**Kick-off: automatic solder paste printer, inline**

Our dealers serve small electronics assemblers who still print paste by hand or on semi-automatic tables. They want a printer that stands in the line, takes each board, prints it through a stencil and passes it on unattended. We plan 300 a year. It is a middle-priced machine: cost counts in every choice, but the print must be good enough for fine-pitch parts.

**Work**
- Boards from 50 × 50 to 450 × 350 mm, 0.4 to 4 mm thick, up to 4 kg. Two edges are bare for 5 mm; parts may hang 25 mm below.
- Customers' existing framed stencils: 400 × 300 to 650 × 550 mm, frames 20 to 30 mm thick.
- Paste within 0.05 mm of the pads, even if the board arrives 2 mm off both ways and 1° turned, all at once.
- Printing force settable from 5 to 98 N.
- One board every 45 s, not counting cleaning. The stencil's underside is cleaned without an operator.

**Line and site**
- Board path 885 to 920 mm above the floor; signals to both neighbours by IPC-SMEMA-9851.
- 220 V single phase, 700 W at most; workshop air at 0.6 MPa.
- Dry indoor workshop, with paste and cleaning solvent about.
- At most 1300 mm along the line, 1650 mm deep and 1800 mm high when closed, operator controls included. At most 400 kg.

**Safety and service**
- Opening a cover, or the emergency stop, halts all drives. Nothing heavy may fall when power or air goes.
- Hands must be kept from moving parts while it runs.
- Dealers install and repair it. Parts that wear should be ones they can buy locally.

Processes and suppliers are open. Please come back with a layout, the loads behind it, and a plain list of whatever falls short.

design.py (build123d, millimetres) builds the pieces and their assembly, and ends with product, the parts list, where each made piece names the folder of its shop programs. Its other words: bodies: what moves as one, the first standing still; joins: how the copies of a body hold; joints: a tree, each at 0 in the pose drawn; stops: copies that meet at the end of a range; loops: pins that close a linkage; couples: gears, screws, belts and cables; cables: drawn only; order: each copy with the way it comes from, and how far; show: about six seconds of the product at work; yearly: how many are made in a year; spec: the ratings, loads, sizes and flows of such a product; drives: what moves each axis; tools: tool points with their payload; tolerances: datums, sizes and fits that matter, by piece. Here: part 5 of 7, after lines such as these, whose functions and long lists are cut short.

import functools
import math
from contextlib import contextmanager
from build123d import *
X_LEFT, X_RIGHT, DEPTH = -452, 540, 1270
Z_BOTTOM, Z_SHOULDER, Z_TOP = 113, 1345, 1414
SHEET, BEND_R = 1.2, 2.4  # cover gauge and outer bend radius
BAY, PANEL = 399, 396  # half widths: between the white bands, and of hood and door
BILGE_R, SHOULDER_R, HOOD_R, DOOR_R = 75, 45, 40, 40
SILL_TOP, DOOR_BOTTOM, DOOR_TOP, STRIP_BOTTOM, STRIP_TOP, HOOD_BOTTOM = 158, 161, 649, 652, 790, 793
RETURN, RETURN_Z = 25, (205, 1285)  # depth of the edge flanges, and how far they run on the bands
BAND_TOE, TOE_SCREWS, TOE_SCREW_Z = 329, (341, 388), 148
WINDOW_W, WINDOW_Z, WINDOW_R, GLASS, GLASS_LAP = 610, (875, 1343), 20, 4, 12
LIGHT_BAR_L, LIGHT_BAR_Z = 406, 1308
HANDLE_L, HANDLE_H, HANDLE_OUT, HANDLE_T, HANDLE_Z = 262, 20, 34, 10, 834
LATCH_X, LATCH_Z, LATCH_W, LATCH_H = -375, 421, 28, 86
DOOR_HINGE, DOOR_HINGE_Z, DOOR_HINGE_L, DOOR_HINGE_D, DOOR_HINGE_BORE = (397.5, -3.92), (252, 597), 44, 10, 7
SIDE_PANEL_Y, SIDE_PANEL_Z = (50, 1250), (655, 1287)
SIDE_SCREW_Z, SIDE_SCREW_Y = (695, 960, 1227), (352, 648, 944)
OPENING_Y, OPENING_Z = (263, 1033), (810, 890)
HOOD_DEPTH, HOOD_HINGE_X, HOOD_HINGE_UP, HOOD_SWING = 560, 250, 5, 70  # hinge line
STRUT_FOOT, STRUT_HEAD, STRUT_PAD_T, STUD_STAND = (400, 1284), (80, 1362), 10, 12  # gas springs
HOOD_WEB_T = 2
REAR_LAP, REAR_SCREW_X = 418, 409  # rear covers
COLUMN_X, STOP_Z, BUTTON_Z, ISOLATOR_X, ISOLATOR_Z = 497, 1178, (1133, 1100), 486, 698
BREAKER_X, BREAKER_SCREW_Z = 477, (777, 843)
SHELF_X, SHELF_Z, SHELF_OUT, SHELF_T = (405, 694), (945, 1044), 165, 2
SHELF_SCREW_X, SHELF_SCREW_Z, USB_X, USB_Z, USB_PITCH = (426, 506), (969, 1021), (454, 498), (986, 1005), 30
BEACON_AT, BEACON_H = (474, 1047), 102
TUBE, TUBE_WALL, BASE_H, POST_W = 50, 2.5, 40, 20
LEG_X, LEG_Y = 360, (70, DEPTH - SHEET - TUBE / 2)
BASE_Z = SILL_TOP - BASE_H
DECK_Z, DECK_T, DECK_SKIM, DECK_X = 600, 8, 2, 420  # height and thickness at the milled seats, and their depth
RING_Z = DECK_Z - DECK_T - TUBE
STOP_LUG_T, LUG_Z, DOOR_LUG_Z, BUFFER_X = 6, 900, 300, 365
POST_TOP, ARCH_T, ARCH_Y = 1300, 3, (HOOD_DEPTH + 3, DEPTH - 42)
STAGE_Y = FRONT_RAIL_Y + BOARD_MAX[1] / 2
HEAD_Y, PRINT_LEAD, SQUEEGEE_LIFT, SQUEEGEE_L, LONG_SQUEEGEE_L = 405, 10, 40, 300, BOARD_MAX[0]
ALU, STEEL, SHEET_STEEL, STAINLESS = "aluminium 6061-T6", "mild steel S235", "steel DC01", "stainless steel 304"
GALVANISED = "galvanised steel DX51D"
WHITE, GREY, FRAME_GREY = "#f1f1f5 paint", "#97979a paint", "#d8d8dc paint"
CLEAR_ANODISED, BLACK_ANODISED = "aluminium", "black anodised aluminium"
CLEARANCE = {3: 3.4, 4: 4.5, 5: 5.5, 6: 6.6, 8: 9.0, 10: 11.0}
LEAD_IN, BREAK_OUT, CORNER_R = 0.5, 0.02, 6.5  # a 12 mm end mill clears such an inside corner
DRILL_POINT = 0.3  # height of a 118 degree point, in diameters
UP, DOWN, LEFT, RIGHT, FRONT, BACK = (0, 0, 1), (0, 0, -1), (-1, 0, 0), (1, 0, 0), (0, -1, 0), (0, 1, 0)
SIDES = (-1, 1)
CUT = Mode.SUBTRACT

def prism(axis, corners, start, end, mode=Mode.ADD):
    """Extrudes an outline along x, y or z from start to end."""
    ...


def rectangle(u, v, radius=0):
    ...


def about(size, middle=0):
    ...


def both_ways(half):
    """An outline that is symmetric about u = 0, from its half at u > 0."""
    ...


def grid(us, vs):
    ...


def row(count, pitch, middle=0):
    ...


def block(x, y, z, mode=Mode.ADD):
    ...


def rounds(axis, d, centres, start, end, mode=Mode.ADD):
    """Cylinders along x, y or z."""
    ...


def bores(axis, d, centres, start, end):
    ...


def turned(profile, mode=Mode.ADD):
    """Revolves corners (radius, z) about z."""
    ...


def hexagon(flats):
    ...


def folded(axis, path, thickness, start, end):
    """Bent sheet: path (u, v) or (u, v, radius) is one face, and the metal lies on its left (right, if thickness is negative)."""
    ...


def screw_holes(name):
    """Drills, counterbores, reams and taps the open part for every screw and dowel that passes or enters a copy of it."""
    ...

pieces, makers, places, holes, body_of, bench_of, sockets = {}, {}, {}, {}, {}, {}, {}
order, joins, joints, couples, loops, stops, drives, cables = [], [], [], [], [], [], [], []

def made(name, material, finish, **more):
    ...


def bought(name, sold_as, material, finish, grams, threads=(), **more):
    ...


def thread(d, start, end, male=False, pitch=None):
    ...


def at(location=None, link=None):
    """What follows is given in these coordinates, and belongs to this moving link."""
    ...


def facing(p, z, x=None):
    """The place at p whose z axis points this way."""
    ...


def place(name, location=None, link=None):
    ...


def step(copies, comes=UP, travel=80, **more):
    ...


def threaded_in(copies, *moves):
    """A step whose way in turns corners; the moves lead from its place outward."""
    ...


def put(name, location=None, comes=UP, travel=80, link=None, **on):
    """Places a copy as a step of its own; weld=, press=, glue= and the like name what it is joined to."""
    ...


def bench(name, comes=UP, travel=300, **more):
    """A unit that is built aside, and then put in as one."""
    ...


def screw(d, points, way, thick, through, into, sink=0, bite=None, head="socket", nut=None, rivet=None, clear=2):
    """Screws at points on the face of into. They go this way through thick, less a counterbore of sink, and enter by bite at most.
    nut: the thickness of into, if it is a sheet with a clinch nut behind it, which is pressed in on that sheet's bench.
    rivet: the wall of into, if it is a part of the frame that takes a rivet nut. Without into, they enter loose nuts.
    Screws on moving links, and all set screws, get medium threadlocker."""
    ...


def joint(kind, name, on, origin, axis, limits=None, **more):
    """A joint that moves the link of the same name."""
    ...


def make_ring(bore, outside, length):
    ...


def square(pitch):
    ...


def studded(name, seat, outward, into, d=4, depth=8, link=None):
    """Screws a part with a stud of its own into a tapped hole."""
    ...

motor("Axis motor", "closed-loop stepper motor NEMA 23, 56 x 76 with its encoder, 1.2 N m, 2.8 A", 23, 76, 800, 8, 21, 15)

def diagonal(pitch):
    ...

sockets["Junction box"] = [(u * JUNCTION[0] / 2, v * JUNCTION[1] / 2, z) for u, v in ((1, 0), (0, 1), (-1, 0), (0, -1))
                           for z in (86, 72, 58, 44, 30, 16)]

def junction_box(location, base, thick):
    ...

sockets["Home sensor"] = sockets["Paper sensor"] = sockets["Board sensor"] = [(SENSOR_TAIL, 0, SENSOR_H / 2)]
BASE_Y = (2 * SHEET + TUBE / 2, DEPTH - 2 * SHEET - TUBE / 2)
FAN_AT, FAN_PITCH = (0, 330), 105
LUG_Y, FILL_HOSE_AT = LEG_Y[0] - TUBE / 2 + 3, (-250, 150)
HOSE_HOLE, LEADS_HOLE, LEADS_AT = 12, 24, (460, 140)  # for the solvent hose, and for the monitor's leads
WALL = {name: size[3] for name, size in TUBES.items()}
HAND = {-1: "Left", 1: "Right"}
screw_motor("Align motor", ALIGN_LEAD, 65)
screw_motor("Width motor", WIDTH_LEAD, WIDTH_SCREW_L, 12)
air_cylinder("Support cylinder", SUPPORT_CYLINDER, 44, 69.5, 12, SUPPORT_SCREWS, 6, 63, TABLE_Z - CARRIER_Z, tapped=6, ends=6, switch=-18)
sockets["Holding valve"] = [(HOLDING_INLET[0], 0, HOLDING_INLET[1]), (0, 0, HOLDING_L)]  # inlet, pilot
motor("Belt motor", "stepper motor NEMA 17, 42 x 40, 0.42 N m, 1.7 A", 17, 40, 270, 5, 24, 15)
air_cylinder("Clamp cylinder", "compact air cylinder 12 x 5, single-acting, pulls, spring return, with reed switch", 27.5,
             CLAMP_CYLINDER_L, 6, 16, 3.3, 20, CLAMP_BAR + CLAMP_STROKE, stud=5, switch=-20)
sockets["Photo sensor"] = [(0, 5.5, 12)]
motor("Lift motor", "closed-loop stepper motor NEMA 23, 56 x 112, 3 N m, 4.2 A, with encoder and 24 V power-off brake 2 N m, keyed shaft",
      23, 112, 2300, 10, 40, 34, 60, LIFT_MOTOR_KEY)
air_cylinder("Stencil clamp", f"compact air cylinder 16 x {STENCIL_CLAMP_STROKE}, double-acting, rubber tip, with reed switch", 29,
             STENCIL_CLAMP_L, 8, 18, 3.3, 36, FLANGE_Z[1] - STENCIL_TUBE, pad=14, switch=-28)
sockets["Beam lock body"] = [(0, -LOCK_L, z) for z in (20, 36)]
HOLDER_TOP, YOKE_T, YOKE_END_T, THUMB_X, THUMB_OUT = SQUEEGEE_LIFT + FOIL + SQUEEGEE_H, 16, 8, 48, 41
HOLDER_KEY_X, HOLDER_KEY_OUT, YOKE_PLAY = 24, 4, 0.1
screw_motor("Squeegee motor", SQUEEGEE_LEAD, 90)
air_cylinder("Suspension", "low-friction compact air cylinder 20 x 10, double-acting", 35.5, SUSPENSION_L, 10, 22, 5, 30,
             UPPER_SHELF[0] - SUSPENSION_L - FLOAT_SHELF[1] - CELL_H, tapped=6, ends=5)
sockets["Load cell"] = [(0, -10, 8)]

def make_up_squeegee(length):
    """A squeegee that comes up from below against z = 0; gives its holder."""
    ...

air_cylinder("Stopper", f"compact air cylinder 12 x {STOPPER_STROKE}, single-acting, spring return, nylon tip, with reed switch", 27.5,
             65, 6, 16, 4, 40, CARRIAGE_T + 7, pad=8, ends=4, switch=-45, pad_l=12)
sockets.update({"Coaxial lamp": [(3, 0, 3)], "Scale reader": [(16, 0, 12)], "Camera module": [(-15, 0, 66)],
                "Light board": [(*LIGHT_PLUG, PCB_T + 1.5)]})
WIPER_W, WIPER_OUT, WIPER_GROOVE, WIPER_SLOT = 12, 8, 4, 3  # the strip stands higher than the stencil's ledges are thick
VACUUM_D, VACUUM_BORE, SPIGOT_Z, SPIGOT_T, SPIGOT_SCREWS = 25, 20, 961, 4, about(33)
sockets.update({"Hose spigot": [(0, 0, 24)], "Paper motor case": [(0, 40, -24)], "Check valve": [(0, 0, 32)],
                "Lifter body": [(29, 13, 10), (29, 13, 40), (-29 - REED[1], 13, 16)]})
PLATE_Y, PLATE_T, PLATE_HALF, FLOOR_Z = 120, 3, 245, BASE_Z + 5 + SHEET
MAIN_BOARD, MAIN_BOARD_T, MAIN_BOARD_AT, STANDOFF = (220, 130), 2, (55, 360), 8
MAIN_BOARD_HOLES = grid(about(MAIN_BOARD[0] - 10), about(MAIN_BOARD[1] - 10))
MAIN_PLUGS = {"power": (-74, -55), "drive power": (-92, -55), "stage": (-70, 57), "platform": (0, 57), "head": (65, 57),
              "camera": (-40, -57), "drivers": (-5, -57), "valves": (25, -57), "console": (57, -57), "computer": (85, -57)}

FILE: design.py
LUG_REACH, DOOR_SWITCH_X, DOOR_BUFFER_X, HOOD_SWITCH = 10, -283, -318, (BUFFER_X + 12, LUG_Z - 14)
PLATE_WINDOWS, WINDOW_CORNER = {"Large edging": ((115, 230), (445, 520)), "Small edging": ((-225, -110), (421, 451))}, 12
DIN_W, DIN_H = 35, 7.5  # top-hat rail TS35


@made("Electrical plate", GALVANISED, "zinc steel")
def make_electrical_plate():
    """Slides in from the front between base and ring; looms go back through its two windows."""
    back, bend = PLATE_Y + PLATE_T, 2 * PLATE_T
    with BuildPart() as plate:
        folded("x", [(BASE_Y[0] - 6, SILL_TOP), (back, SILL_TOP, bend), (back, RING_Z, bend), (LEG_Y[0] - 12, RING_Z)],
               PLATE_T, *about(2 * PLATE_HALF))
        for x, z in PLATE_WINDOWS.values():
            prism("y", rectangle(x, z, WINDOW_CORNER), PLATE_Y, back, CUT)
        screw_holes("Electrical plate")
    return plate.part


def make_edging(window):
    """Lines a window of the plate, with a lip in front and a barb behind."""
    with BuildPart() as edging:
        for grow, start, end, mode in ((3, -1.5, 0, Mode.ADD), (0, 0, PLATE_T, Mode.ADD),
                                       (0.6, PLATE_T, PLATE_T + 1.5, Mode.ADD), (-1.5, -1.5, PLATE_T + 1.5, CUT)):
            prism("y", rectangle(*[(a - grow, b + grow) for a, b in window], WINDOW_CORNER + grow), start, end, mode)
    return edging.part


for title, window in PLATE_WINDOWS.items():
    bought(title, "rubber edge trim for 3 mm sheet, cut to length", "rubber", "black rubber", 6)(functools.partial(make_edging, window))


@made("Main board", "FR4", "green")
def make_main_board():
    with BuildPart() as board:
        prism("z", rectangle(*map(about, MAIN_BOARD), 4), 0, MAIN_BOARD_T)
        bores("z", 3.2, MAIN_BOARD_HOLES, 0, MAIN_BOARD_T)
    return board.part


sockets["Main board"] = [(x, y, MAIN_BOARD_T + 10) for x, y in MAIN_PLUGS.values()]


@bought("Standoff", "hexagon standoff M3 x 8, male and female", "brass", "brass", 1.6,
        [thread(3, (0, 0, 0), (0, 0, -5), True), thread(3, (0, 0, STANDOFF), (0, 0, 2))])
def make_standoff():
    with BuildPart() as standoff:
        prism("z", hexagon(5.5), 0, STANDOFF)
        rounds("z", 3, [(0, 0)], -5, 0)
        bores("z", 3, [(0, 0)], 2, STANDOFF)
    return standoff.part


@bought("Board support", "self-adhesive board support, 8 high", "PA6", "white plastic", 0.4)
def make_board_support():  # takes the push of the middle plugs
    with BuildPart() as support:
        turned([(0, 0), (6, 0), (6, 1), (2.5, 1), (2.5, STANDOFF), (0, STANDOFF)])
    return support.part


def make_cased_unit(long, wide, high):
    """A vented case on a base with two ears; the terminals lie in a step along +y."""
    with BuildPart() as case:
        prism("z", rectangle(about(long + 24), about(wide), 3), 0, 2)
        prism("x", [(-wide / 2, 2), (wide / 2, 2), (wide / 2, high - 8), (wide / 2 - 10, high - 8),
                    (wide / 2 - 10, high), (-wide / 2, high)], *about(long))
        for x in row(int(long // 16), 12):
            block(about(4, x), (4 - wide / 2, wide / 2 - 14), (high - 1.5, high), CUT)
        bores("z", CLEARANCE[4], grid(about(long + 13), [0]), 0, 2)
    return case.part


CASED = {  # sold as, finish, grams, size
    "Motor supply": ("enclosed power supply 48 V 350 W, 7.3 A", "aluminium", 780, (215, 115, 30)),
    "Control supply": ("enclosed power supply 24 V 350 W, 14.6 A", "aluminium", 760, (215, 115, 30)),
    "Stepper driver": ("closed-loop stepper driver 48 V, 5.6 A peak, inputs 3.3 to 24 V, with alarm output and 0.5 A brake contact",
                       "black paint", 290, (100, 34, 76)),
    "Computer": ("single-board computer 12 V 15 W in a case, with SD card, serial port, six USB and two network ports", "black paint", 160, (92, 62, 28)),
    "Pressure regulator": ("electro-pneumatic regulator 24 V 4 W, 0.005 to 0.9 MPa, input 0 to 5 V", "#d9d9d2 plastic", 250, (50, 50, 80)),
    "Solvent pump": ("diaphragm solvent pump 24 V 6 W, with overload cut-out", "black plastic", 220, (80, 40, 45))}
for title, (sold, colour, grams, size) in CASED.items():
    bought(title, sold, "aluminium", colour, grams)(functools.partial(make_cased_unit, *size))
    sockets[title] = [(x, size[1] / 2 - 5, size[2] - 8) for x in row(4, size[0] / 4.5)]


def make_din_rail(length):
    with BuildPart() as rail:
        folded("x", [(-DIN_W / 2, DIN_H - 1), (-13.5, DIN_H - 1), (-13.5, 0), (13.5, 0), (13.5, DIN_H - 1), (DIN_W / 2, DIN_H - 1)],
               1, *about(length))
        bores("z", CLEARANCE[4], grid(about(length - 14), [0]), 0, 1)
    return rail.part


def make_din_unit(wide, long, high):
    """Clips over both lips of the rail; its terminals lie on the two shoulders."""
    lip = DIN_W / 2
    with BuildPart() as unit:
        prism("x", both_ways([(lip + 0.05, DIN_H), (lip + 0.05, DIN_H - 1.05), (lip - 0.6, DIN_H - 1.05), (lip + 0.05, DIN_H - 3),
                              (long / 2, DIN_H - 3), (long / 2, high - 18), (22.5, high - 18), (22.5, high)]), *about(wide))
    return unit.part


DIN_UNITS = {  # sold as, finish, grams, size
    "Breaker": ("residual-current circuit breaker 230 V C10, 30 mA, 2 pole", "#e4e4df plastic", 200, (36, 80, 72)),
    "Mains filter": ("mains filter 250 V 10 A", "zinc steel", 260, (45, 80, 70)),
    "Contactor": ("contactor 12 A, 4 pole, with mirror contact, coil 24 V", "#4a4d52 plastic", 330, (45, 77, 86)),
    "Safety relay": ("two-channel safety relay 24 V, 6 A, with feedback loop and monitored reset", "#f2c81a plastic", 190, (22.5, 80, 96)),
    "Terminal strip": ("terminal strip 24 A, 12 ways with earth", "#8d9096 plastic", 130, (62, 70, 48)),
    "Fuse terminals": ("three fuse terminals 24 V, with 6.3 A, 2 A and 1 A fuses", "#8d9096 plastic", 50, (18, 70, 60)),
    "Signal module": ("USB signal module 24 V, 16 isolated inputs and 2 relay outputs", "#3a6a4a plastic", 140, (28, 80, 84)),
    "Computer supply": ("rail power supply 12 V 54 W, 4.5 A", "#4a4d52 plastic", 190, (52.5, 80, 55))}
for title, (sold, colour, grams, size) in DIN_UNITS.items():
    bought(title, sold, "PA6", colour, grams)(functools.partial(make_din_unit, *size))
    sockets[title] = [(x, s * (size[1] / 4 + 11.25), size[2] - 18) for s in SIDES for x in row(3, size[0] / 3)]
DIN_ROW, DIN_Z = (-237, 108), 494
DIN_RAILS = {"Long rail": DIN_ROW[1] - DIN_ROW[0], "Short rail": BREAKER_SCREW_Z[1] - BREAKER_SCREW_Z[0] + 14}

for title, long in DIN_RAILS.items():
    bought(title, f"top-hat rail 35 x 7.5, {long} long", "steel", "zinc steel", round(0.35 * long))(functools.partial(make_din_rail, long))

VALVES = row(6, 19)
sockets["Valve island"] = [*[(x, 20, 58) for x in VALVES], (-70, 0, 12), (70, 0, 12), (0, -45, 12), *[(x, 2, 58) for x in VALVES], (-50, -45, 12)]


@bought("Valve island", "manifold with six 5/2 solenoid valves 24 V 2.5 W in two supply zones, exhaust throttles and push-in ports",
        "aluminium", "aluminium", 950)
def make_valve_island():
    with BuildPart() as island:
        block(about(164), about(50), (0, 2))
        block(about(140), (-45, 30), (0, 24))
        for x in VALVES:
            block(about(18, x), (-60, 40), (24, 51))
            rounds("z", 11, grid([x], (20, 2)), 51, 58)
        bores("z", CLEARANCE[4], grid(about(153), [0]), 0, 2)
    return island.part


# The air panel is a recess in the lower rear cover: all that is set, read or drained lies open in it, and the hoses stay behind it.
AIR_PANEL_X, AIR_PANEL_Y, AIR_PANEL_HALF, AIR_PANEL_DEEP, AIR_OPENING = 140, 1164, 160, 90, (260, (176, 520))
AIR_UNIT_Z, AIR_MODULE, AIR_EARS, STUB_D, STUB_L = 410, 50, 190, 12, 12
AIR_STUBS = [(0, AIR_MODULE), (0, 0), (0, -AIR_MODULE), (-17, -AIR_MODULE)]  # supply, held branch, dumped outlet, plug
REGULATORS, REGULATOR_STUBS = {"Balance regulator": (-90, 240), "Clamp regulator": (-20, 240)}, grid([0], about(22))
BLOWER_AT, BLOWER_H, BLOWER_OUTLET, BLOWER_OUTLET_D, FILTER_H = (170, 1095), 120, (42, 72), 26, 160
TANK_AT, DRIP_TRAY_T = (-170, 1060), 2
AIR_UNIT = "air service unit 1 MPa: lockable shut-off, filter regulator with gauge and drain, 24 V 2 W dump valve, pressure switch"


@made("Air panel", SHEET_STEEL, GREY)
def make_air_panel():
    with BuildPart() as panel:
        tray(AIR_PANEL_HALF, (SILL_TOP, RING_Z), AIR_PANEL_DEEP)
        bores("y", STUB_D + 2, [(y, AIR_UNIT_Z + x) for x, y in AIR_STUBS], 0, SHEET)
        bores("y", STUB_D + 2, [(x, z + y) for (x, z), (_, y) in grid(REGULATORS.values(), REGULATOR_STUBS)], 0, SHEET)
        bores("y", BLOWER_OUTLET_D + 2, [(BLOWER_AT[0] + BLOWER_OUTLET[0] - AIR_PANEL_X, FLOOR_Z + BLOWER_OUTLET[1])], 0, SHEET)
        screw_holes("Air panel")
    return panel.part


@bought("Air filter", AIR_UNIT, "aluminium", "#c9ccd0 paint", 480)
def make_air_filter():
    """Its bracket carries the whole unit, whose push-in ports point back through the panel."""
    with BuildPart() as unit:
        block(about(AIR_MODULE), about(AIR_EARS + 16), (0, 2))
        block(about(AIR_MODULE), about(AIR_MODULE), (0, 56))
        rounds("x", 40, [(0, 30)], -105, -25)  # bowl
        rounds("x", 34, [(0, 30)], 25, 70)  # knob
        rounds("z", 40, [(0, 0)], 56, 72)  # gauge
        rounds("z", STUB_D, AIR_STUBS, -STUB_L, 0)
        bores("z", CLEARANCE[4], grid([0], about(AIR_EARS)), 0, 2)
    return unit.part


def make_air_module(head_d, head_l):
    with BuildPart() as module:
        block(about(AIR_MODULE), about(AIR_MODULE), (2, 56))
        rounds("x", head_d, [(0, 30)], 25, 25 + head_l)  # knob or solenoid
        rounds("x", 18, [(0, 30)], -65, -25)  # silencer
    return module.part


bought("Shut-off valve", AIR_UNIT, "aluminium", "#c81e1e paint", 190)(functools.partial(make_air_module, 40, 28))
bought("Dump valve", AIR_UNIT, "aluminium", "#c9ccd0 paint", 290)(functools.partial(make_air_module, 28, 45))


@bought("Pressure switch", AIR_UNIT, "PBT", "black plastic", 45)
def make_pressure_switch():
    with BuildPart() as switch:
        prism("z", rectangle(about(30), about(30), 3), 56, 76)
    return switch.part


def make_hand_regulator():
    with BuildPart() as regulator:
        block(about(64), about(40), (0, 2))
        block(about(38), about(40), (0, 42))
        rounds("z", 28, [(0, 0)], 42, 56)  # gauge
        rounds("y", 28, [(0, 24)], 20, 46)  # knob
        rounds("z", STUB_D, REGULATOR_STUBS, -STUB_L, 0)
        bores("z", CLEARANCE[4], grid(about(53), [0]), 0, 2)
    return regulator.part


for title, sold in (("Balance regulator", "relieving, 0.005 to 0.2 MPa"), ("Clamp regulator", "with back flow, 0.05 to 0.6 MPa")):
    bought(title, f"precision air regulator with gauge, set by hand, {sold}", "aluminium", "aluminium", 160)(make_hand_regulator)
    sockets[title] = [(x, y, -STUB_L) for x, y in REGULATOR_STUBS]


@bought("Blower", "vacuum blower 24 V 120 W, 12 kPa, brushless, ports 25", "aluminium", "black paint", 900)
def make_blower():
    """Its outlet passes through the air panel, and takes the workshop's extraction hose."""
    with BuildPart() as blower:
        prism("z", rectangle(about(150), about(60), 4), 0, 2)
        turned([(0, 2), (35, 2), (35, 50), (62, 50, 8), (62, 95, 12), (VACUUM_D / 2, 100), (VACUUM_D / 2, BLOWER_H), (0, BLOWER_H)])
        rounds("y", BLOWER_OUTLET_D, [BLOWER_OUTLET], 0, 100)
        bores("z", VACUUM_BORE, [(0, 0)], BLOWER_OUTLET[1], BLOWER_H)
        bores("y", VACUUM_BORE, [BLOWER_OUTLET], 10, 100)
        bores("z", CLEARANCE[4], grid(about(138), [0]), 0, 2)
    return blower.part


@bought("Vacuum filter", "inline vacuum filter with liquid trap, paper and carbon element, ports 25", "PP", "#ecece4 plastic", 420)
def make_vacuum_filter():
    socket, body, neck = VACUUM_D / 2 - 0.02, 50, VACUUM_D / 2  # radii
    with BuildPart() as canister:
        turned([(socket, -18), (17, -18), (17, 0), (body, 0, 8), (body, FILTER_H - 25, 8), (neck, FILTER_H - 25), (neck, FILTER_H),
                (VACUUM_BORE / 2, FILTER_H), (VACUUM_BORE / 2, 0), (socket, 0)])
    return canister.part


@bought("Drip tray", "drip tray 200 x 150 x 80, 2.2 l, with two sealed screw holes", "PP", "#30343a plastic", 160)
def make_drip_tray():
    with BuildPart() as basin:
        prism("z", rectangle(about(200), about(150), 12), 0, 80)
        prism("z", rectangle(about(196), about(146), 10), DRIP_TRAY_T, 80, CUT)
        bores("z", CLEARANCE[4], grid(about(152), [0]), 0, DRIP_TRAY_T)
    return basin.part


@bought("Solvent tank", "solvent tank 2 l with cap and foot", "HDPE", "#ecece4 plastic", 240)
def make_solvent_tank():
    with BuildPart() as tank:
        prism("z", rectangle(about(164), about(60), 4), 0, 2)
        prism("z", rectangle(about(136), about(110), 16), 2, 150)
        rounds("z", 50, [(-30, 0)], 150, 172)
        prism("z", rectangle(about(132), about(106), 14), 4, 148, CUT)
        bores("z", 44, [(-30, 0)], 148, 170)
        bores("z", 4, [(-30, 0), (30, 0), (50, 0)], 148, 172)
        bores("z", CLEARANCE[4], grid(about(152), [0]), 0, 2)
    return tank.part


@bought("Fan", "axial fan 120 x 120 x 25, 24 V 4 W, with finger guard", "PBT", "black plastic", 160)
def make_fan():
    with BuildPart() as fan:
        prism("z", rectangle(about(120), about(120), 6), 0, 25)
        bores("z", 116, [(0, 0)], 0, 25)
        rounds("z", 44, [(0, 0)], 0, 22)
        with Locations(*[Rot(0, 0, 360 / 7 * k) * Pos(38, 0, 12) * Rot(35, 0, 0) for k in range(7)]):
            Box(35, 22, 1.5)
        block(about(118), about(5), (0, 2))
        bores("z", CLEARANCE[4], square(FAN_PITCH), 0, 25)
    return fan.part


@bought("Guard switch", "coded magnetic safety switch 24 V, 2 NC, 8 mm", "PBT", "#c81e1e plastic",
        40, [thread(4, (x, 0, 0), (x, -8, 0)) for x in about(14)])
def make_guard_switch():
    with BuildPart() as switch:
        prism("y", rectangle(about(26), about(16), 2), SHEET + 9 - LUG_Y, 0)
        bores("y", 4, grid(about(14), [0]), -8, 0)
    return switch.part


@bought("Guard magnet", "coded magnet for a safety switch", "PBT", "#c81e1e plastic", 12)
def make_guard_magnet():
    with BuildPart() as magnet:
        prism("y", rectangle(about(26), about(16), 2), 0, 6)
    return magnet.part


sockets.update({"Air filter": [(x, y, -STUB_L) for x, y in AIR_STUBS], "Blower": [(0, -35, 25)], "Vacuum filter": [(0, 0, FILTER_H)],
                "Solvent tank": [(30, 0, 150), (50, 0, 150)], "Fan": [(60, 0, 12)], "Earth lug": [(LUG_REACH, 0, 11)],
                "Guard switch": [(0, -12, -8)]})


def by_ears(name, location, pitch, into, **more):
    with at(location):
        screw(4, [(x, 0, 0) for x in about(pitch)], DOWN, 2, put(name, travel=40), into, bite=6, head="button", **more)


@bought("Earth lug", "earth ring terminal M4, bent 90 degrees", "copper", "tin", 1.2)
def make_earth_lug():
    with BuildPart() as lug:
        prism("z", rectangle((-4.5, LUG_REACH + 2.5), about(9), 4), 0, 1)
        rounds("z", 4.5, [(LUG_REACH, 0)], 1, 11)
        bores("z", 4.3, [(0, 0)], 0, 1)
    return lug.part


def make_grommet(hole_d, wall):
    """Sits in a hole of a cover sheet whose underside is z = 0."""
    r = hole_d / 2
    with BuildPart() as grommet:
        turned([(r - wall, -2), (r, -2), (r + 0.8, 0), (r, 0), (r, SHEET), (r + 3, SHEET), (r + 3, SHEET + 2, 1), (r - wall, SHEET + 2, 1)])
    return grommet.part


for hole_d in (HOSE_HOLE, LEADS_HOLE):
    bought(f"Grommet {hole_d}", f"cable grommet for a {hole_d} mm hole", "rubber", "black rubber",
           hole_d / 10)(functools.partial(make_grommet, hole_d, 2.5))


bought("Toothed washer", "toothed lock washer DIN 6797 A, M4", STEEL, "zinc steel", 0.1)(lambda: make_ring(4.3, 8, 0.5))


def earth_stud(seat, outward, on):
    with at(facing(seat, outward)):
        put("Weld stud", travel=15, weld=on)
        put("Earth lug", Pos(0, 0, 0.8), travel=15)
        put("Toothed washer", Pos(0, 0, 1.8), travel=15)
        put("Nut M4", Pos(0, 0, 2.3), travel=15)


def clip_on(name, location, rail, travel=40):
    put(name, location, (location * Pos(UP)).position - location.position, travel, snap=rail)


def fit_air_panel(f):
    with at(Pos(AIR_PANEL_X, AIR_PANEL_Y, 0)):
        with bench("air panel", BACK, 120):
            panel = put("Air panel")
            with at(facing((0, SHEET, AIR_UNIT_Z), BACK, UP)):
                unit = place("Air filter")
                step([unit, place("Shut-off valve", Pos(0, AIR_MODULE, 0)), place("Dump valve", Pos(0, -AIR_MODULE, 0)),
                      place("Pressure switch", Pos(0, -AIR_MODULE, 0))], UP, 100)
                screw(4, [(0, y, 0) for y in about(AIR_EARS)], DOWN, 2, unit, panel, bite=6, head="button", nut=SHEET)
            for name, (x, z) in REGULATORS.items():
                by_ears(name, facing((x, SHEET, z), BACK, LEFT), 53, panel, nut=SHEET)
        for z, way, into in ((RING_Z, UP, f["ring cross"][1]), (SILL_TOP, DOWN, f["cross"][1])):
            screw(4, [(x, AIR_PANEL_DEEP - 10, z) for x in about(240)], way, SHEET, panel, into, head="button",
                  rivet=WALL[into.rpartition("-")[0]])


def fit_electrics(f):
    def front(x, z, along=RIGHT):
        return facing((x, PLATE_Y, z), FRONT, along)

    def behind(x, z):
        return facing((x, PLATE_Y + PLATE_T, z), BACK, LEFT)

    with bench("electrical plate", FRONT, 200):
        plate = put("Electrical plate")
        for name, location in (("Motor supply", front(-122, 224)), ("Control supply", front(122, 224)),
                               ("Computer", front(210, 360, UP)),
                               *[("Stepper driver", front(x, 354, UP)) for x in row(4, 42, -150)],
                               ("Pressure regulator", behind(30, 290))):
            by_ears(name, location, CASED[name][3][0] + 13, plate, nut=PLATE_T)
        by_ears("Valve island", behind(55, 385), 153, plate, nut=PLATE_T)
        for name in PLATE_WINDOWS:
            put(name, Pos(0, PLATE_Y, 0), FRONT, 10, snap=plate)
        with at(front(*MAIN_BOARD_AT)):
            posts = [studded("Standoff", (x, y, 0), UP, plate, 3, 5) for x, y in MAIN_BOARD_HOLES]
            for y in about(MAIN_BOARD[1] - 30):
                put("Board support", Pos(13.5, y, 0), glue=plate)
            board = put("Main board", Pos(0, 0, STANDOFF))
            for (x, y), post in zip(MAIN_BOARD_HOLES, posts):
                screw(3, [(x, y, STANDOFF)], DOWN, MAIN_BOARD_T, board, post, bite=4.5, head="button")
        rail = put("Long rail", front(sum(DIN_ROW) / 2, DIN_Z), FRONT)
        screw(4, [(x, PLATE_Y, DIN_Z) for x in about(DIN_RAILS["Long rail"] - 14, sum(DIN_ROW) / 2)], BACK, 1, rail,
              plate, bite=7, head="button", nut=PLATE_T)
        for name, x in (("Mains filter", -200), ("Contactor", -153), ("Safety relay", -117), ("Terminal strip", -73), ("Contactor", -17),
                        ("Fuse terminals", 16), ("Signal module", 40), ("Computer supply", 81.5)):
            clip_on(name, front(x, DIN_Z), rail)
    screw(4, [(x, LEG_Y[0], RING_Z) for x in (-235, 130, 235)], UP, PLATE_T, plate, f["ring cross"][0],
          head="button", rivet=WALL["Ring cross tube"])
    screw(4, [(x, BASE_Y[0] + 6, SILL_TOP) for x in row(3, 200)], DOWN, PLATE_T, plate, f["cross"][0],
          head="button", rivet=WALL["Base cross tube"])
    screw(4, [(FAN_AT[0] + x, FAN_AT[1] + y, FLOOR_Z) for x, y in square(FAN_PITCH)], DOWN, 25,
          put("Fan", Pos(*FAN_AT, FLOOR_Z), travel=120), f["pan"], bite=5, nut=SHEET, clear=20)
    by_ears("Blower", Pos(*BLOWER_AT, FLOOR_Z), 138, f["pan"], nut=SHEET, clear=40)
    put("Vacuum filter", Pos(*BLOWER_AT, FLOOR_Z + BLOWER_H), travel=30, press="Blower-1")
    by_ears("Solvent pump", Pos(0, 950, FLOOR_Z), 93, f["pan"], nut=SHEET)
    with at(Pos(*TANK_AT, FLOOR_Z)):
        basin, tank = put("Drip tray", travel=40), put("Solvent tank", Pos(0, 0, DRIP_TRAY_T), travel=90)
        screw(4, [(x, 0, 0) for x in about(152)], DOWN, DRIP_TRAY_T + 2, [tank, basin], f["pan"],
              bite=6, head="button", nut=SHEET, clear=85)
    fit_air_panel(f)
    put(f"Grommet {HOSE_HOLE}", Pos(*FILL_HOSE_AT, FLOOR_Z - SHEET), travel=15, snap=f["pan"])
    junction_box(facing((260, STAGE_Y, DECK_Z - DECK_T), DOWN, BACK), f["deck"], DECK_T)
    for lug, (x, z) in ((f["lugs"][1], HOOD_SWITCH), (f["door lug"], (DOOR_SWITCH_X, DOOR_LUG_Z))):
        switch = put("Guard switch", Pos(x, LUG_Y, z), FRONT)
        screw(4, [(u, LUG_Y, z) for u in about(14, x)], FRONT, STOP_LUG_T, lug, switch, bite=6)
    for s, x in ((1, 455), (-1, -408)):
        junction_box(facing((x, LUG_Y + STOP_LUG_T, LUG_Z), BACK, UP), f["lugs"][s], STOP_LUG_T)
    earth_stud((-290, LEG_Y[0] - TUBE / 2, RING_Z + TUBE / 2), FRONT, f["ring cross"][0])


def fit_breaker(column):
    seat = facing((BREAKER_X, SHEET, sum(BREAKER_SCREW_Z) / 2), BACK, UP)
    rail = put("Short rail", seat, BACK, 110)
    screw(4, [(BREAKER_X, SHEET, z) for z in BREAKER_SCREW_Z], BACK, SHEET, column, rail, bite=7, head="button")
    step([place("Nut M4", facing((BREAKER_X, SHEET + 1, z), BACK)) for z in BREAKER_SCREW_Z], BACK, 110)
    clip_on("Breaker", seat, rail, 110)


# ================================================================ covers
# All cut edges of the covers are deburred and broken 0.2 to 0.3 before bending and painting; they are drawn square
EDGE = {-1: X_LEFT, 1: X_RIGHT}
STOP_HOLE, BUTTON_HOLE, GLAND_AT, AIR_INLET_AT = 22.3, 19.2, (470, 260), (470, 330)
LINE_SOCKETS, LINE_SOCKET_D, LINE_SCREWS = grid([470], (410, 470)), 27, diagonal(28.6)  # downstream and upstream
SIDE_SCREWS = [*grid([y - 7 for y in LEG_Y], SIDE_SCREW_Z), *grid(SIDE_SCREW_Y, [POST_TOP - TUBE / 2])]
GLASS_STUD_PITCH, GLASS_SLEEVE_D = 200, 10
GLASS_STUD_Z = about(WINDOW_Z[1] - WINDOW_Z[0] + 2 * GLASS_LAP + GLASS_SLEEVE_D + 2, sum(WINDOW_Z) / 2)  # sleeves 1 clear of the pane
GLASS_STUDS = grid(row(3, GLASS_STUD_PITCH), GLASS_STUD_Z)
REAR_SCREW_Z = {"Lower rear cover": (215, 420, 625), "Upper rear cover": (690, 980, 1270)}
HINGE_BAR_L, HINGE_BAR_T, COVER_EARTH = 700, 6, {-1: (-425, SHEET, 470), 1: (450, SHEET, 500)}
MELT = 0.03  # how far a weld stud sinks into the sheet
HINGE_LEAF, HINGE_T, HINGE_W, HINGE_SCREWS = 30, 4, 60, (18, 20)


def side_wall(side):
    x, inner = EDGE[side], SHOULDER_R - SHEET
    with BuildPart() as wall:
        folded("y", [(x, Z_SHOULDER - SHEET), (x, Z_BOTTOM, BILGE_R), (x - side * (BILGE_R + 2), Z_BOTTOM)],
               -side * SHEET, SHEET, DEPTH - SHEET)
        prism("x", [(SHEET, 0), (DEPTH - SHEET, 0), (DEPTH - SHEET, Z_SHOULDER - SHEET, inner), (SHEET, Z_SHOULDER - SHEET, inner)],
              X_LEFT, X_RIGHT, Mode.INTERSECT)
        prism("x", rectangle((SIDE_PANEL_Y[0] - 1, SIDE_PANEL_Y[1] + 1), (SIDE_PANEL_Z[0] - 1, SIDE_PANEL_Z[1] + 1), 11),
              X_LEFT, X_RIGHT, CUT)
    return wall.part


def cover_band(side, rear):
    """Half of the white band that runs up the front of a side cover, over its top and down its back."""
    name, x, inner = f"{HAND[side]} {'rear' if rear else 'front'} band", EDGE[side], side * BAY
    face = DEPTH * rear
    with BuildPart() as band:
        folded("x", [(face, Z_BOTTOM), (face, Z_SHOULDER, SHOULDER_R), (DEPTH / 2, Z_SHOULDER)],
               SHEET if rear else -SHEET, side * BAND_TOE, x)
        prism("y", [(side * BAND_TOE, Z_BOTTOM), (x, Z_BOTTOM, BILGE_R), (x, Z_TOP), (inner, Z_TOP), (inner, SILL_TOP, DOOR_R + 3),
                    (side * BAND_TOE, SILL_TOP)], 0, DEPTH, Mode.INTERSECT)
        if not rear:
            block((inner, inner + side * 3.5), (0, SHEET), (RETURN_Z[0] - 2, RETURN_Z[1] + 2), CUT)  # bend relief
            prism("y", rectangle(sorted((side * (BAY - 14), side * (BAY + 2))), (178, RETURN_Z[0]), 3), 0, SHEET, CUT)
            folded("z", [(inner + side * 5, 0), (inner, 0, BEND_R), (inner, RETURN)], -side * SHEET, *RETURN_Z)
        if side > 0 and not rear:
            bores("y", STOP_HOLE, [(COLUMN_X, STOP_Z), (ISOLATOR_X, ISOLATOR_Z)], 0, SHEET)
            bores("y", BUTTON_HOLE, grid([COLUMN_X], BUTTON_Z), 0, SHEET)
            for u, z in grid(USB_X, USB_Z):
                prism("y", rectangle(about(15, u), about(7.5, z), 0.8), 0, SHEET, CUT)
            bores("z", LEADS_HOLE, [LEADS_AT], Z_SHOULDER - SHEET, Z_SHOULDER)  # the monitor's leads
        if side > 0 and rear:
            bores("z", STOP_HOLE, [BEACON_AT], Z_SHOULDER - SHEET, Z_SHOULDER)
            bores("y", STOP_HOLE, [GLAND_AT, AIR_INLET_AT], DEPTH - SHEET, DEPTH)  # mains and air
            bores("y", LINE_SOCKET_D + 0.5, LINE_SOCKETS, DEPTH - SHEET, DEPTH)
        screw_holes(name)
    return band.part


@made("Left side wall", SHEET_STEEL, WHITE)
def make_left_side_wall():
    return side_wall(-1)


@made("Left front band", SHEET_STEEL, WHITE)
def make_left_front_band():
    return cover_band(-1, False)


@made("Left rear band", SHEET_STEEL, WHITE)
def make_left_rear_band():
    return cover_band(-1, True)


@made("Right side wall", SHEET_STEEL, WHITE)
def make_right_side_wall():
    return side_wall(1)


@made("Right front band", SHEET_STEEL, WHITE)
def make_right_front_band():
    return cover_band(1, False)


@made("Right rear band", SHEET_STEEL, WHITE)
def make_right_rear_band():
    return cover_band(1, True)


@made("Side panel", SHEET_STEEL, WHITE)
def make_side_panel():
    with BuildPart() as panel:
        prism("x", rectangle(SIDE_PANEL_Y, SIDE_PANEL_Z, 10), 0, SHEET)
        prism("x", rectangle(OPENING_Y, OPENING_Z, 10), 0, SHEET, CUT)
        screw_holes("Side panel")
    return panel.part


@made("Sill", SHEET_STEEL, WHITE)
def make_sill():
    foot = 374  # half width, short of the bands' round corners
    with BuildPart() as sill:
        prism("y", both_ways([(foot, Z_BOTTOM + 1), (foot, BASE_Z + 1), (PANEL + 2, BASE_Z + 6), (PANEL + 2, SILL_TOP)]), 0, SHEET)
        screw_holes("Sill")
    return sill.part


def tray(half, z, depth, low_corner=0):
    """A panel in the plane y = 0 with four flanges turned back; the flanges stop short of rounded lower corners."""
    r = BEND_R
    foot = max(low_corner, r)
    prism("y", both_ways([(half - r, z[0] + r, max(low_corner - r, 0)), (half - r, z[1] - r)]), 0, SHEET)
    for s in SIDES:
        folded("z", [(s * (half - r - 2), 0), (s * half, 0, r), (s * half, depth)], s * SHEET, z[0] + foot + 1, z[1] - r - 1)
    folded("x", [(0, z[0] + r + 2), (0, z[0], r), (depth, z[0])], SHEET, *about(2 * (half - foot - 1)))
    folded("x", [(0, z[1] - r - 2), (0, z[1], r), (depth, z[1])], -SHEET, *about(2 * (half - r - 1)))


@made("Front strip", SHEET_STEEL, GREY)
def make_front_strip():
    with BuildPart() as strip:
        tray(BAY, (STRIP_BOTTOM, STRIP_TOP), RETURN)
        screw_holes("Front strip")
    return strip.part


RACK_Z, RACK_W, RACK_DEEP, RACK_SLOTS = 745, 480, 130, (24, 76)


@made("Spares rack", SHEET_STEEL, GREY)
def make_spares_rack():
    """Behind the fixed strip; it keeps the pair of squeegees and the wiper strip that the job doesn't use."""
    with BuildPart() as rack:
        folded("x", [(SHEET, RACK_Z + 30), (SHEET, RACK_Z, 2 * SHELF_T), (RACK_DEEP, RACK_Z)], SHELF_T, *about(RACK_W))
        bores("z", 7, [(HOLDER_KEY_X, y + THUMB_OUT) for y in RACK_SLOTS], RACK_Z, RACK_Z + SHELF_T)
        screw_holes("Spares rack")
    return rack.part


@made("Door", SHEET_STEEL, GREY)
def make_door():
    with BuildPart() as door:
        tray(PANEL, (DOOR_BOTTOM, DOOR_TOP), 18, DOOR_R)
        prism("y", rectangle(about(LATCH_W - 6, LATCH_X), about(LATCH_H - 8, LATCH_Z), LATCH_W / 2 - 3), 0, SHEET, CUT)
    return door.part


@made("Hinge pin", STEEL, "black paint")
def make_hinge_pin():
    half = DOOR_HINGE_L / 2
    r, spigot, long = DOOR_HINGE_D / 2, DOOR_HINGE_BORE / 2 - 0.2, 14
    with BuildPart() as pin:
        turned([(0, -half), (r - 1, -half), (r, 1 - half), (r, 0), (spigot, 0), (spigot, long - LEAD_IN),
                (spigot - LEAD_IN, long), (0, long)])
    return pin.part


@made("Hinge cup", STEEL, "black paint")
def make_hinge_cup():
    half = DOOR_HINGE_L / 2
    r, bore, deep = DOOR_HINGE_D / 2, DOOR_HINGE_BORE / 2, 16
    with BuildPart() as cup:
        turned([(bore, 0), (r, 0), (r, half - 1), (r - 1, half), (0, half), (0, deep + DOOR_HINGE_BORE * DRILL_POINT), (bore, deep)])
    return cup.part


LATCH, LATCH_PIN, LATCH_SCREWS = "flush cam latch 28 x 86, with saddle", 15, grid([0], (-12, -28))


@bought("Latch body", LATCH, "zinc", "#b4b4b6 plastic", 70, [thread(4, (x, 18, z), (x, 9, z)) for x, z in LATCH_SCREWS])
def make_latch_body():
    with BuildPart() as latch:
        prism("y", rectangle(about(LATCH_W), about(LATCH_H), LATCH_W / 2), -3, 0)
        chamfer(latch.edges().group_by(Axis.Y)[0], 1.5)
        prism("y", rectangle(about(LATCH_W - 6.2), about(LATCH_H - 8.2), LATCH_W / 2 - 3.1), 0, 18)
        prism("y", rectangle(about(19), (-39, 27), 9.5), -3, -1, CUT)  # the seam round the lever
        prism("y", rectangle(about(17.5), (-38.2, 26.2), 8.75), -3.5, -1)
        bores("y", 8.2, [(0, LATCH_PIN)], 5, 18)
        bores("y", 4, LATCH_SCREWS, 9, 18)
    return latch.part


@bought("Latch saddle", LATCH, "steel", "zinc steel", 15)
def make_latch_saddle():
    with BuildPart() as saddle:
        folded("z", [(13.5, SHEET), (13.5, 19.5, 2), (-13.5, 19.5, 2), (-13.5, SHEET)], 1.5, -35, -5)
        bores("y", CLEARANCE[4], LATCH_SCREWS, 18, 20)
    return saddle.part


@bought("Latch cam", LATCH, "steel", "zinc steel", 20)
def make_latch_cam():
    with BuildPart() as cam:
        rounds("y", 8, [(0, 0)], 5, RETURN + 0.2)
        prism("y", rectangle((-34, 8), about(16), 6), RETURN + 0.2, RETURN + 3.2)
    return cam.part


@bought("Rubber stop", f"rubber stop 20 x {LUG_Y - SHEET:.0f}, M6 stud", "rubber", "black rubber",
        22, [thread(6, (0, 0, 0), (0, 0, -8), True)])
def make_rubber_stop():
    reach = LUG_Y - SHEET
    with BuildPart() as buffer:
        turned([(0, -8), (3, -8), (3, 0), (10, 0), (8, reach, 2), (0, reach)])
    return buffer.part


def grey_crown(name, start, end):
    """The grey top, with its rounded shoulders."""
    skirt = Z_SHOULDER - 3
    with BuildPart() as crown:
        folded("y", [(PANEL, skirt), (PANEL, Z_TOP, HOOD_R), (-PANEL, Z_TOP, HOOD_R), (-PANEL, skirt)], SHEET, start, end)
        screw_holes(name)
    return crown.part


@made("Hood top", SHEET_STEEL, GREY)
def make_hood_top():
    return grey_crown("Hood top", SHEET, HOOD_DEPTH - 1.5)


@made("Roof", SHEET_STEEL, GREY)
def make_roof():
    return grey_crown("Roof", HOOD_DEPTH + 1.5, DEPTH)


@made("Hood front", SHEET_STEEL, GREY)
def make_hood_front():
    r, flange_top = BEND_R, Z_SHOULDER - 8
    with BuildPart() as front:
        prism("y", both_ways([(PANEL - r, HOOD_BOTTOM + r), (PANEL - r, flange_top + 2), (PANEL, flange_top + 2), (PANEL, Z_TOP, HOOD_R)]),
              0, SHEET)
        for s in SIDES:
            folded("z", [(s * (PANEL - r - 2), 0), (s * PANEL, 0, r), (s * PANEL, RETURN)], s * SHEET, HOOD_BOTTOM + r + 1, flange_top)
        folded("x", [(0, HOOD_BOTTOM + r + 2), (0, HOOD_BOTTOM, r), (RETURN, HOOD_BOTTOM)], SHEET, *about(2 * (PANEL - r - 1)))
        prism("y", rectangle(about(WINDOW_W), WINDOW_Z, WINDOW_R), 0, SHEET, CUT)
        screw_holes("Hood front")
    return front.part


@made("Hinge bar", STEEL, GREY)
def make_hinge_bar():  # stiffens the hood under its hinges
    with BuildPart() as bar:
        prism("z", rectangle(about(HINGE_BAR_L), (-40, -4), 3), -HINGE_BAR_T, 0)
        screw_holes("Hinge bar")
    return bar.part


@made("Hood web", SHEET_STEEL, GREY)
def make_hood_web():
    """One on each side ties the front's flange to the top's skirt, and carries the front round the corner."""
    front, skirt, top, tail = BEND_R + 1, Z_SHOULDER - 2, Z_TOP - HOOD_R, 320
    foot, waist, knee = (RETURN, HOOD_BOTTOM + 10), (44, 1000), 62
    with BuildPart() as web:
        prism("x", [(front, foot[1]), (*foot, 5), waist, (knee, skirt, 60), (tail, skirt, 5), (tail, top, 5), (front, top)],
              *about(HOOD_WEB_T))
    return web.part


@made("Strut pad", STEEL, GREY)
def make_strut_pad():  # spreads the gas spring's push along the hood's side
    with BuildPart() as pad:
        prism("z", rectangle(about(60), about(24), 4), 0, STRUT_PAD_T)
        screw_holes("Strut pad")
    return pad.part


@bought("Window", "toughened grey glass 634 x 492 x 4, edges ground", "glass", "#07070a plastic", 3120)
def make_window():
    """Looks dark from outside. It is bedded in silicone, stands between sleeves on the studs, and is kept in by a strip above and below."""
    with BuildPart() as pane:
        prism("y", rectangle(about(WINDOW_W + 2 * GLASS_LAP), (WINDOW_Z[0] - GLASS_LAP, WINDOW_Z[1] + GLASS_LAP), 10), 0, GLASS)
    return pane.part


bought("Window sleeve", "nylon spacer sleeve 6 x 10 x 4", "PA6", "black plastic", 0.2)(lambda: make_ring(6, GLASS_SLEEVE_D, GLASS))


@made("Window strip", SHEET_STEEL, "black paint")
def make_window_strip():
    with BuildPart() as strip:
        prism("y", rectangle(about(2 * GLASS_STUD_PITCH + 60), about(26), 3), 0, SHELF_T)
        bores("y", 5, grid(row(3, GLASS_STUD_PITCH), [0]), 0, SHELF_T)
    return strip.part


@bought("Weld stud", "weld stud M4 x 12, steel", STEEL, "zinc steel", 1.3, [thread(4, (0, 0, 1), (0, 0, 12), True)])
def make_weld_stud():
    with BuildPart() as stud:
        turned([(0, -MELT), (2.7, -MELT), (2.7, 0.8), (2, 0.8), (2, 12), (0, 12)])
    return stud.part


@bought("Light bar", "LED status bar 24 V 5 W with diffuser, 406 long", "PC", "#ff7df0 plastic", 70)
def make_light_bar():
    with BuildPart() as bar:
        block(about(LIGHT_BAR_L + 14), (0, 10), about(18))  # shines through the pane
    return bar.part


@made("Handle", ALU, CLEAR_ANODISED)
def make_handle():
    half = HANDLE_L / 2
    with BuildPart() as handle:
        prism("z", both_ways([(half - HANDLE_T, -HANDLE_OUT + HANDLE_T, CORNER_R), (half - HANDLE_T, 0),
                              (half, 0), (half, -HANDLE_OUT, 14)]), *about(HANDLE_H))
        screw_holes("Handle")
    return handle.part

def make_hinge_leaf(outer):
    """The knuckles lie along x at the origin; the fixed leaf points to +y."""
    way = 1 if outer else -1
    with BuildPart() as leaf:
        prism("z", rectangle(about(HINGE_W), (way * 5.5, way * HINGE_LEAF), 2), -HOOD_HINGE_UP, HINGE_T - HOOD_HINGE_UP)
        for x in ([(-28, -14.2), (14.2, 28)] if outer else [(-14, 14)]):
            rounds("x", 2 * HOOD_HINGE_UP, [(0, 0)], *x)
            block(x, (0, way * 8), (-HOOD_HINGE_UP, HINGE_T - HOOD_HINGE_UP))
        rounds("x", 5 if outer else 5.1, [(0, 0)], -28, 28, Mode.ADD if outer else CUT)
        bores("z", 5.5, grid(about(2 * HINGE_SCREWS[0]), [way * HINGE_SCREWS[1]]), -HOOD_HINGE_UP, 0)
    return leaf.part


bought("Hood hinge leaf", "zinc hinge 60 x 60, pin 5", "zinc", "black paint", 55)(functools.partial(make_hinge_leaf, True))
bought("Hood hinge flap", "zinc hinge 60 x 60, pin 5", "zinc", "black paint", 50)(functools.partial(make_hinge_leaf, False))


def strut_length(angle):
    dy, dz, a = STRUT_HEAD[0] - HOOD_DEPTH, STRUT_HEAD[1] - Z_TOP - HOOD_HINGE_UP, math.radians(angle)
    return math.dist(STRUT_FOOT, (HOOD_DEPTH + dy * math.cos(a) + dz * math.sin(a),
                                  Z_TOP + HOOD_HINGE_UP - dy * math.sin(a) + dz * math.cos(a)))


# The two springs match the hood's 38 to 56 N m within 5 N m all the way: it stays where it is let go, and lies shut by 3 N m.
STRUT = "gas spring 8/18, 120 N out and 144 N in, end damping, eyes and studs"
STRUT_SHUT, STRUT_STROKE = strut_length(0), strut_length(HOOD_SWING) - strut_length(0)


@bought("Strut stud", STRUT, "steel", "zinc steel", 8, [thread(6, (0, 0, 0), (0, 0, -8), True)])
def make_strut_stud():
    with BuildPart() as stud:
        turned([(0, -8), (3, -8), (3, 0), (3.95, 0), (3.95, STUD_STAND + 4.1), (6, STUD_STAND + 4.1),
                (6, STUD_STAND + 6), (0, STUD_STAND + 6)])
        prism("z", hexagon(11), 0, STUD_STAND - 4.1)
    return stud.part


def strut_eye(reach):
    rounds("z", 16, [(0, 0)], -4, 4)
    rounds("x", 8, [(0, 0)], 5, reach)
    bores("z", 8, [(0, 0)], -4, 4)


@bought("Strut rod", STRUT, "steel", "chrome", 125)
def make_strut_rod():
    with BuildPart() as rod:
        strut_eye(STRUT_SHUT - 40)
        rounds("x", 14.9, [(0, 0)], STRUT_SHUT - 50, STRUT_SHUT - 40)
    return rod.part


@bought("Strut tube", STRUT, "steel", "black paint", 215)
def make_strut_tube():
    with BuildPart() as barrel:
        strut_eye(18)
        rounds("x", 18, [(0, 0)], 18, STRUT_STROKE + 70)
        bores("x", 15, [(0, 0)], 24, STRUT_STROKE + 50)
        bores("x", 8.1, [(0, 0)], 24, STRUT_STROKE + 70)
    return barrel.part


@made("Upper rear cover", SHEET_STEEL, GREY)
def make_upper_rear_cover():
    with BuildPart() as cover:
        prism("y", both_ways([(REAR_LAP, STRIP_BOTTOM + BEND_R), (REAR_LAP, POST_TOP - 10, 8),
                              (PANEL, POST_TOP - 10, 4), (PANEL, Z_TOP, HOOD_R)]), 0, SHEET)
        folded("x", [(SHEET, STRIP_BOTTOM + 5), (SHEET, STRIP_BOTTOM, BEND_R), (-15, STRIP_BOTTOM)], -SHEET, *about(2 * PANEL))
        screw_holes("Upper rear cover")
    return cover.part


@made("Lower rear cover", SHEET_STEEL, GREY)
def make_lower_rear_cover():
    with BuildPart() as cover:
        prism("y", rectangle(about(2 * REAR_LAP), (DOOR_BOTTOM + BEND_R, DOOR_TOP - BEND_R), 5), 0, SHEET)
        for z, s in zip((DOOR_BOTTOM, DOOR_TOP), SIDES):
            folded("x", [(SHEET, z - 5 * s), (SHEET, z, BEND_R), (-15, z)], s * SHEET, *about(2 * (LEG_X - 30)))
        prism("y", rectangle(about(AIR_OPENING[0], AIR_PANEL_X), AIR_OPENING[1], 10), 0, SHEET, CUT)
        for x, z in grid(row(2, 130, -160), row(12, 16, 420)):
            prism("y", rectangle(about(110, x), about(6, z), 3), 0, SHEET, CUT)
        screw_holes("Lower rear cover")
    return cover.part


def fit_door(f):
    buffer = studded("Rubber stop", (DOOR_BUFFER_X, LUG_Y, DOOR_LUG_Z), FRONT, f["door lug"], 6)
    with at(link="door"):
        with bench("door", UP, 16, turn={"at": [*DOOR_HINGE, 0], "axis": list(UP), "angle": 90}):
            door = put("Door")
            for z in DOOR_HINGE_Z:
                put("Hinge cup", Pos(*DOOR_HINGE, z), FRONT, weld=door)
            earth_stud((300, SHEET, 560), BACK, door)
            put("Guard magnet", Pos(DOOR_SWITCH_X, SHEET, DOOR_LUG_Z), BACK, glue=door)
            latch, saddle = put("Latch body", Pos(LATCH_X, 0, LATCH_Z), FRONT), put("Latch saddle", Pos(LATCH_X, 0, LATCH_Z), BACK)
            screw(4, [(LATCH_X + x, 18, LATCH_Z + z) for x, z in LATCH_SCREWS], FRONT, 1.5, saddle, latch, bite=7)
        threaded_in([place("Latch cam", Pos(LATCH_X, 0, LATCH_Z + LATCH_PIN), "latch")], (0, 13.5, 0), (40, 0, 0), (0, 0, 260))
    joint("hinge", "latch", "door", (LATCH_X, 0, LATCH_Z + LATCH_PIN), BACK, (0, 90))
    joint("hinge", "door", "frame", (*DOOR_HINGE, DOOR_BOTTOM), UP, (0, 180), lifts_off=True, after={"latch": 90})
    stops.append({"joint": "door", "at": 0, "between": [door, buffer]})


def fit_covers(f):
    c = {"bands": {}}
    sills = [put("Sill", Pos(0, y, 0), way) for y, way in ((SHEET, FRONT), (DEPTH - 2 * SHEET, BACK))]
    for s, hand in HAND.items():
        with bench("side cover", (s, 0, 0), 250):  # TIG corner seams, dressed before painting
            wall = put(f"{hand} side wall")
            front = put(f"{hand} front band", None, FRONT, 700, weld=wall)
            c["bands"][s] = [front, put(f"{hand} rear band", None, BACK, 700, weld=[wall, front])]
            earth_stud(COVER_EARTH[s], BACK, front)
            if s > 0:
                for z in DOOR_HINGE_Z:
                    put("Hinge pin", Pos(*DOOR_HINGE, z), FRONT, weld=front)
                fit_controls(*c["bands"][s])
        for k, (y, way) in enumerate(((2 * SHEET, BACK), (DEPTH - 2 * SHEET, FRONT))):
            screw(4, [(s * x, y, TOE_SCREW_Z) for x in TOE_SCREWS], way, 2 * SHEET, [c["bands"][s][k], sills[k]],
                  f["cross"][k], head="button", rivet=WALL["Base cross tube"])
        screw(4, [(EDGE[s] - s * (SHEET + POST_W / 2), DEPTH - SHEET, z) for z in (760, 1220)], FRONT, SHEET,
              c["bands"][s][1], f["posts"][s][1], head="button", rivet=WALL["Post"])
    fit_door(f)
    with bench("front strip", FRONT, 150):
        c["strip"] = put("Front strip")
        rack = put("Spares rack", None, BACK, weld=c["strip"])
        for y in RACK_SLOTS:
            with at(Pos(0, y, RACK_Z)):
                screw(5, [(x, THUMB_OUT, 0) for x in about(2 * THUMB_X)], DOWN, SHELF_T, rack, make_up_squeegee(LONG_SQUEEGEE_L), bite=8)
        put("Narrow wiper strip", Pos(0, 90, RACK_Z + SHELF_T + WIPER_GROOVE), travel=20, rests=rack)
    for s in SIDES:
        screw(4, [(s * BAY, 14, z) for z in (STRIP_BOTTOM + 30, STRIP_TOP - 30)], (s, 0, 0), SHEET,
              c["strip"], c["bands"][s][0], nut=SHEET, clear=74)
    c["bumpers"] = [studded("Rubber stop", (s * BUFFER_X, LUG_Y, LUG_Z + 12), FRONT, f["lugs"][s], 6) for s in SIDES]
    return c
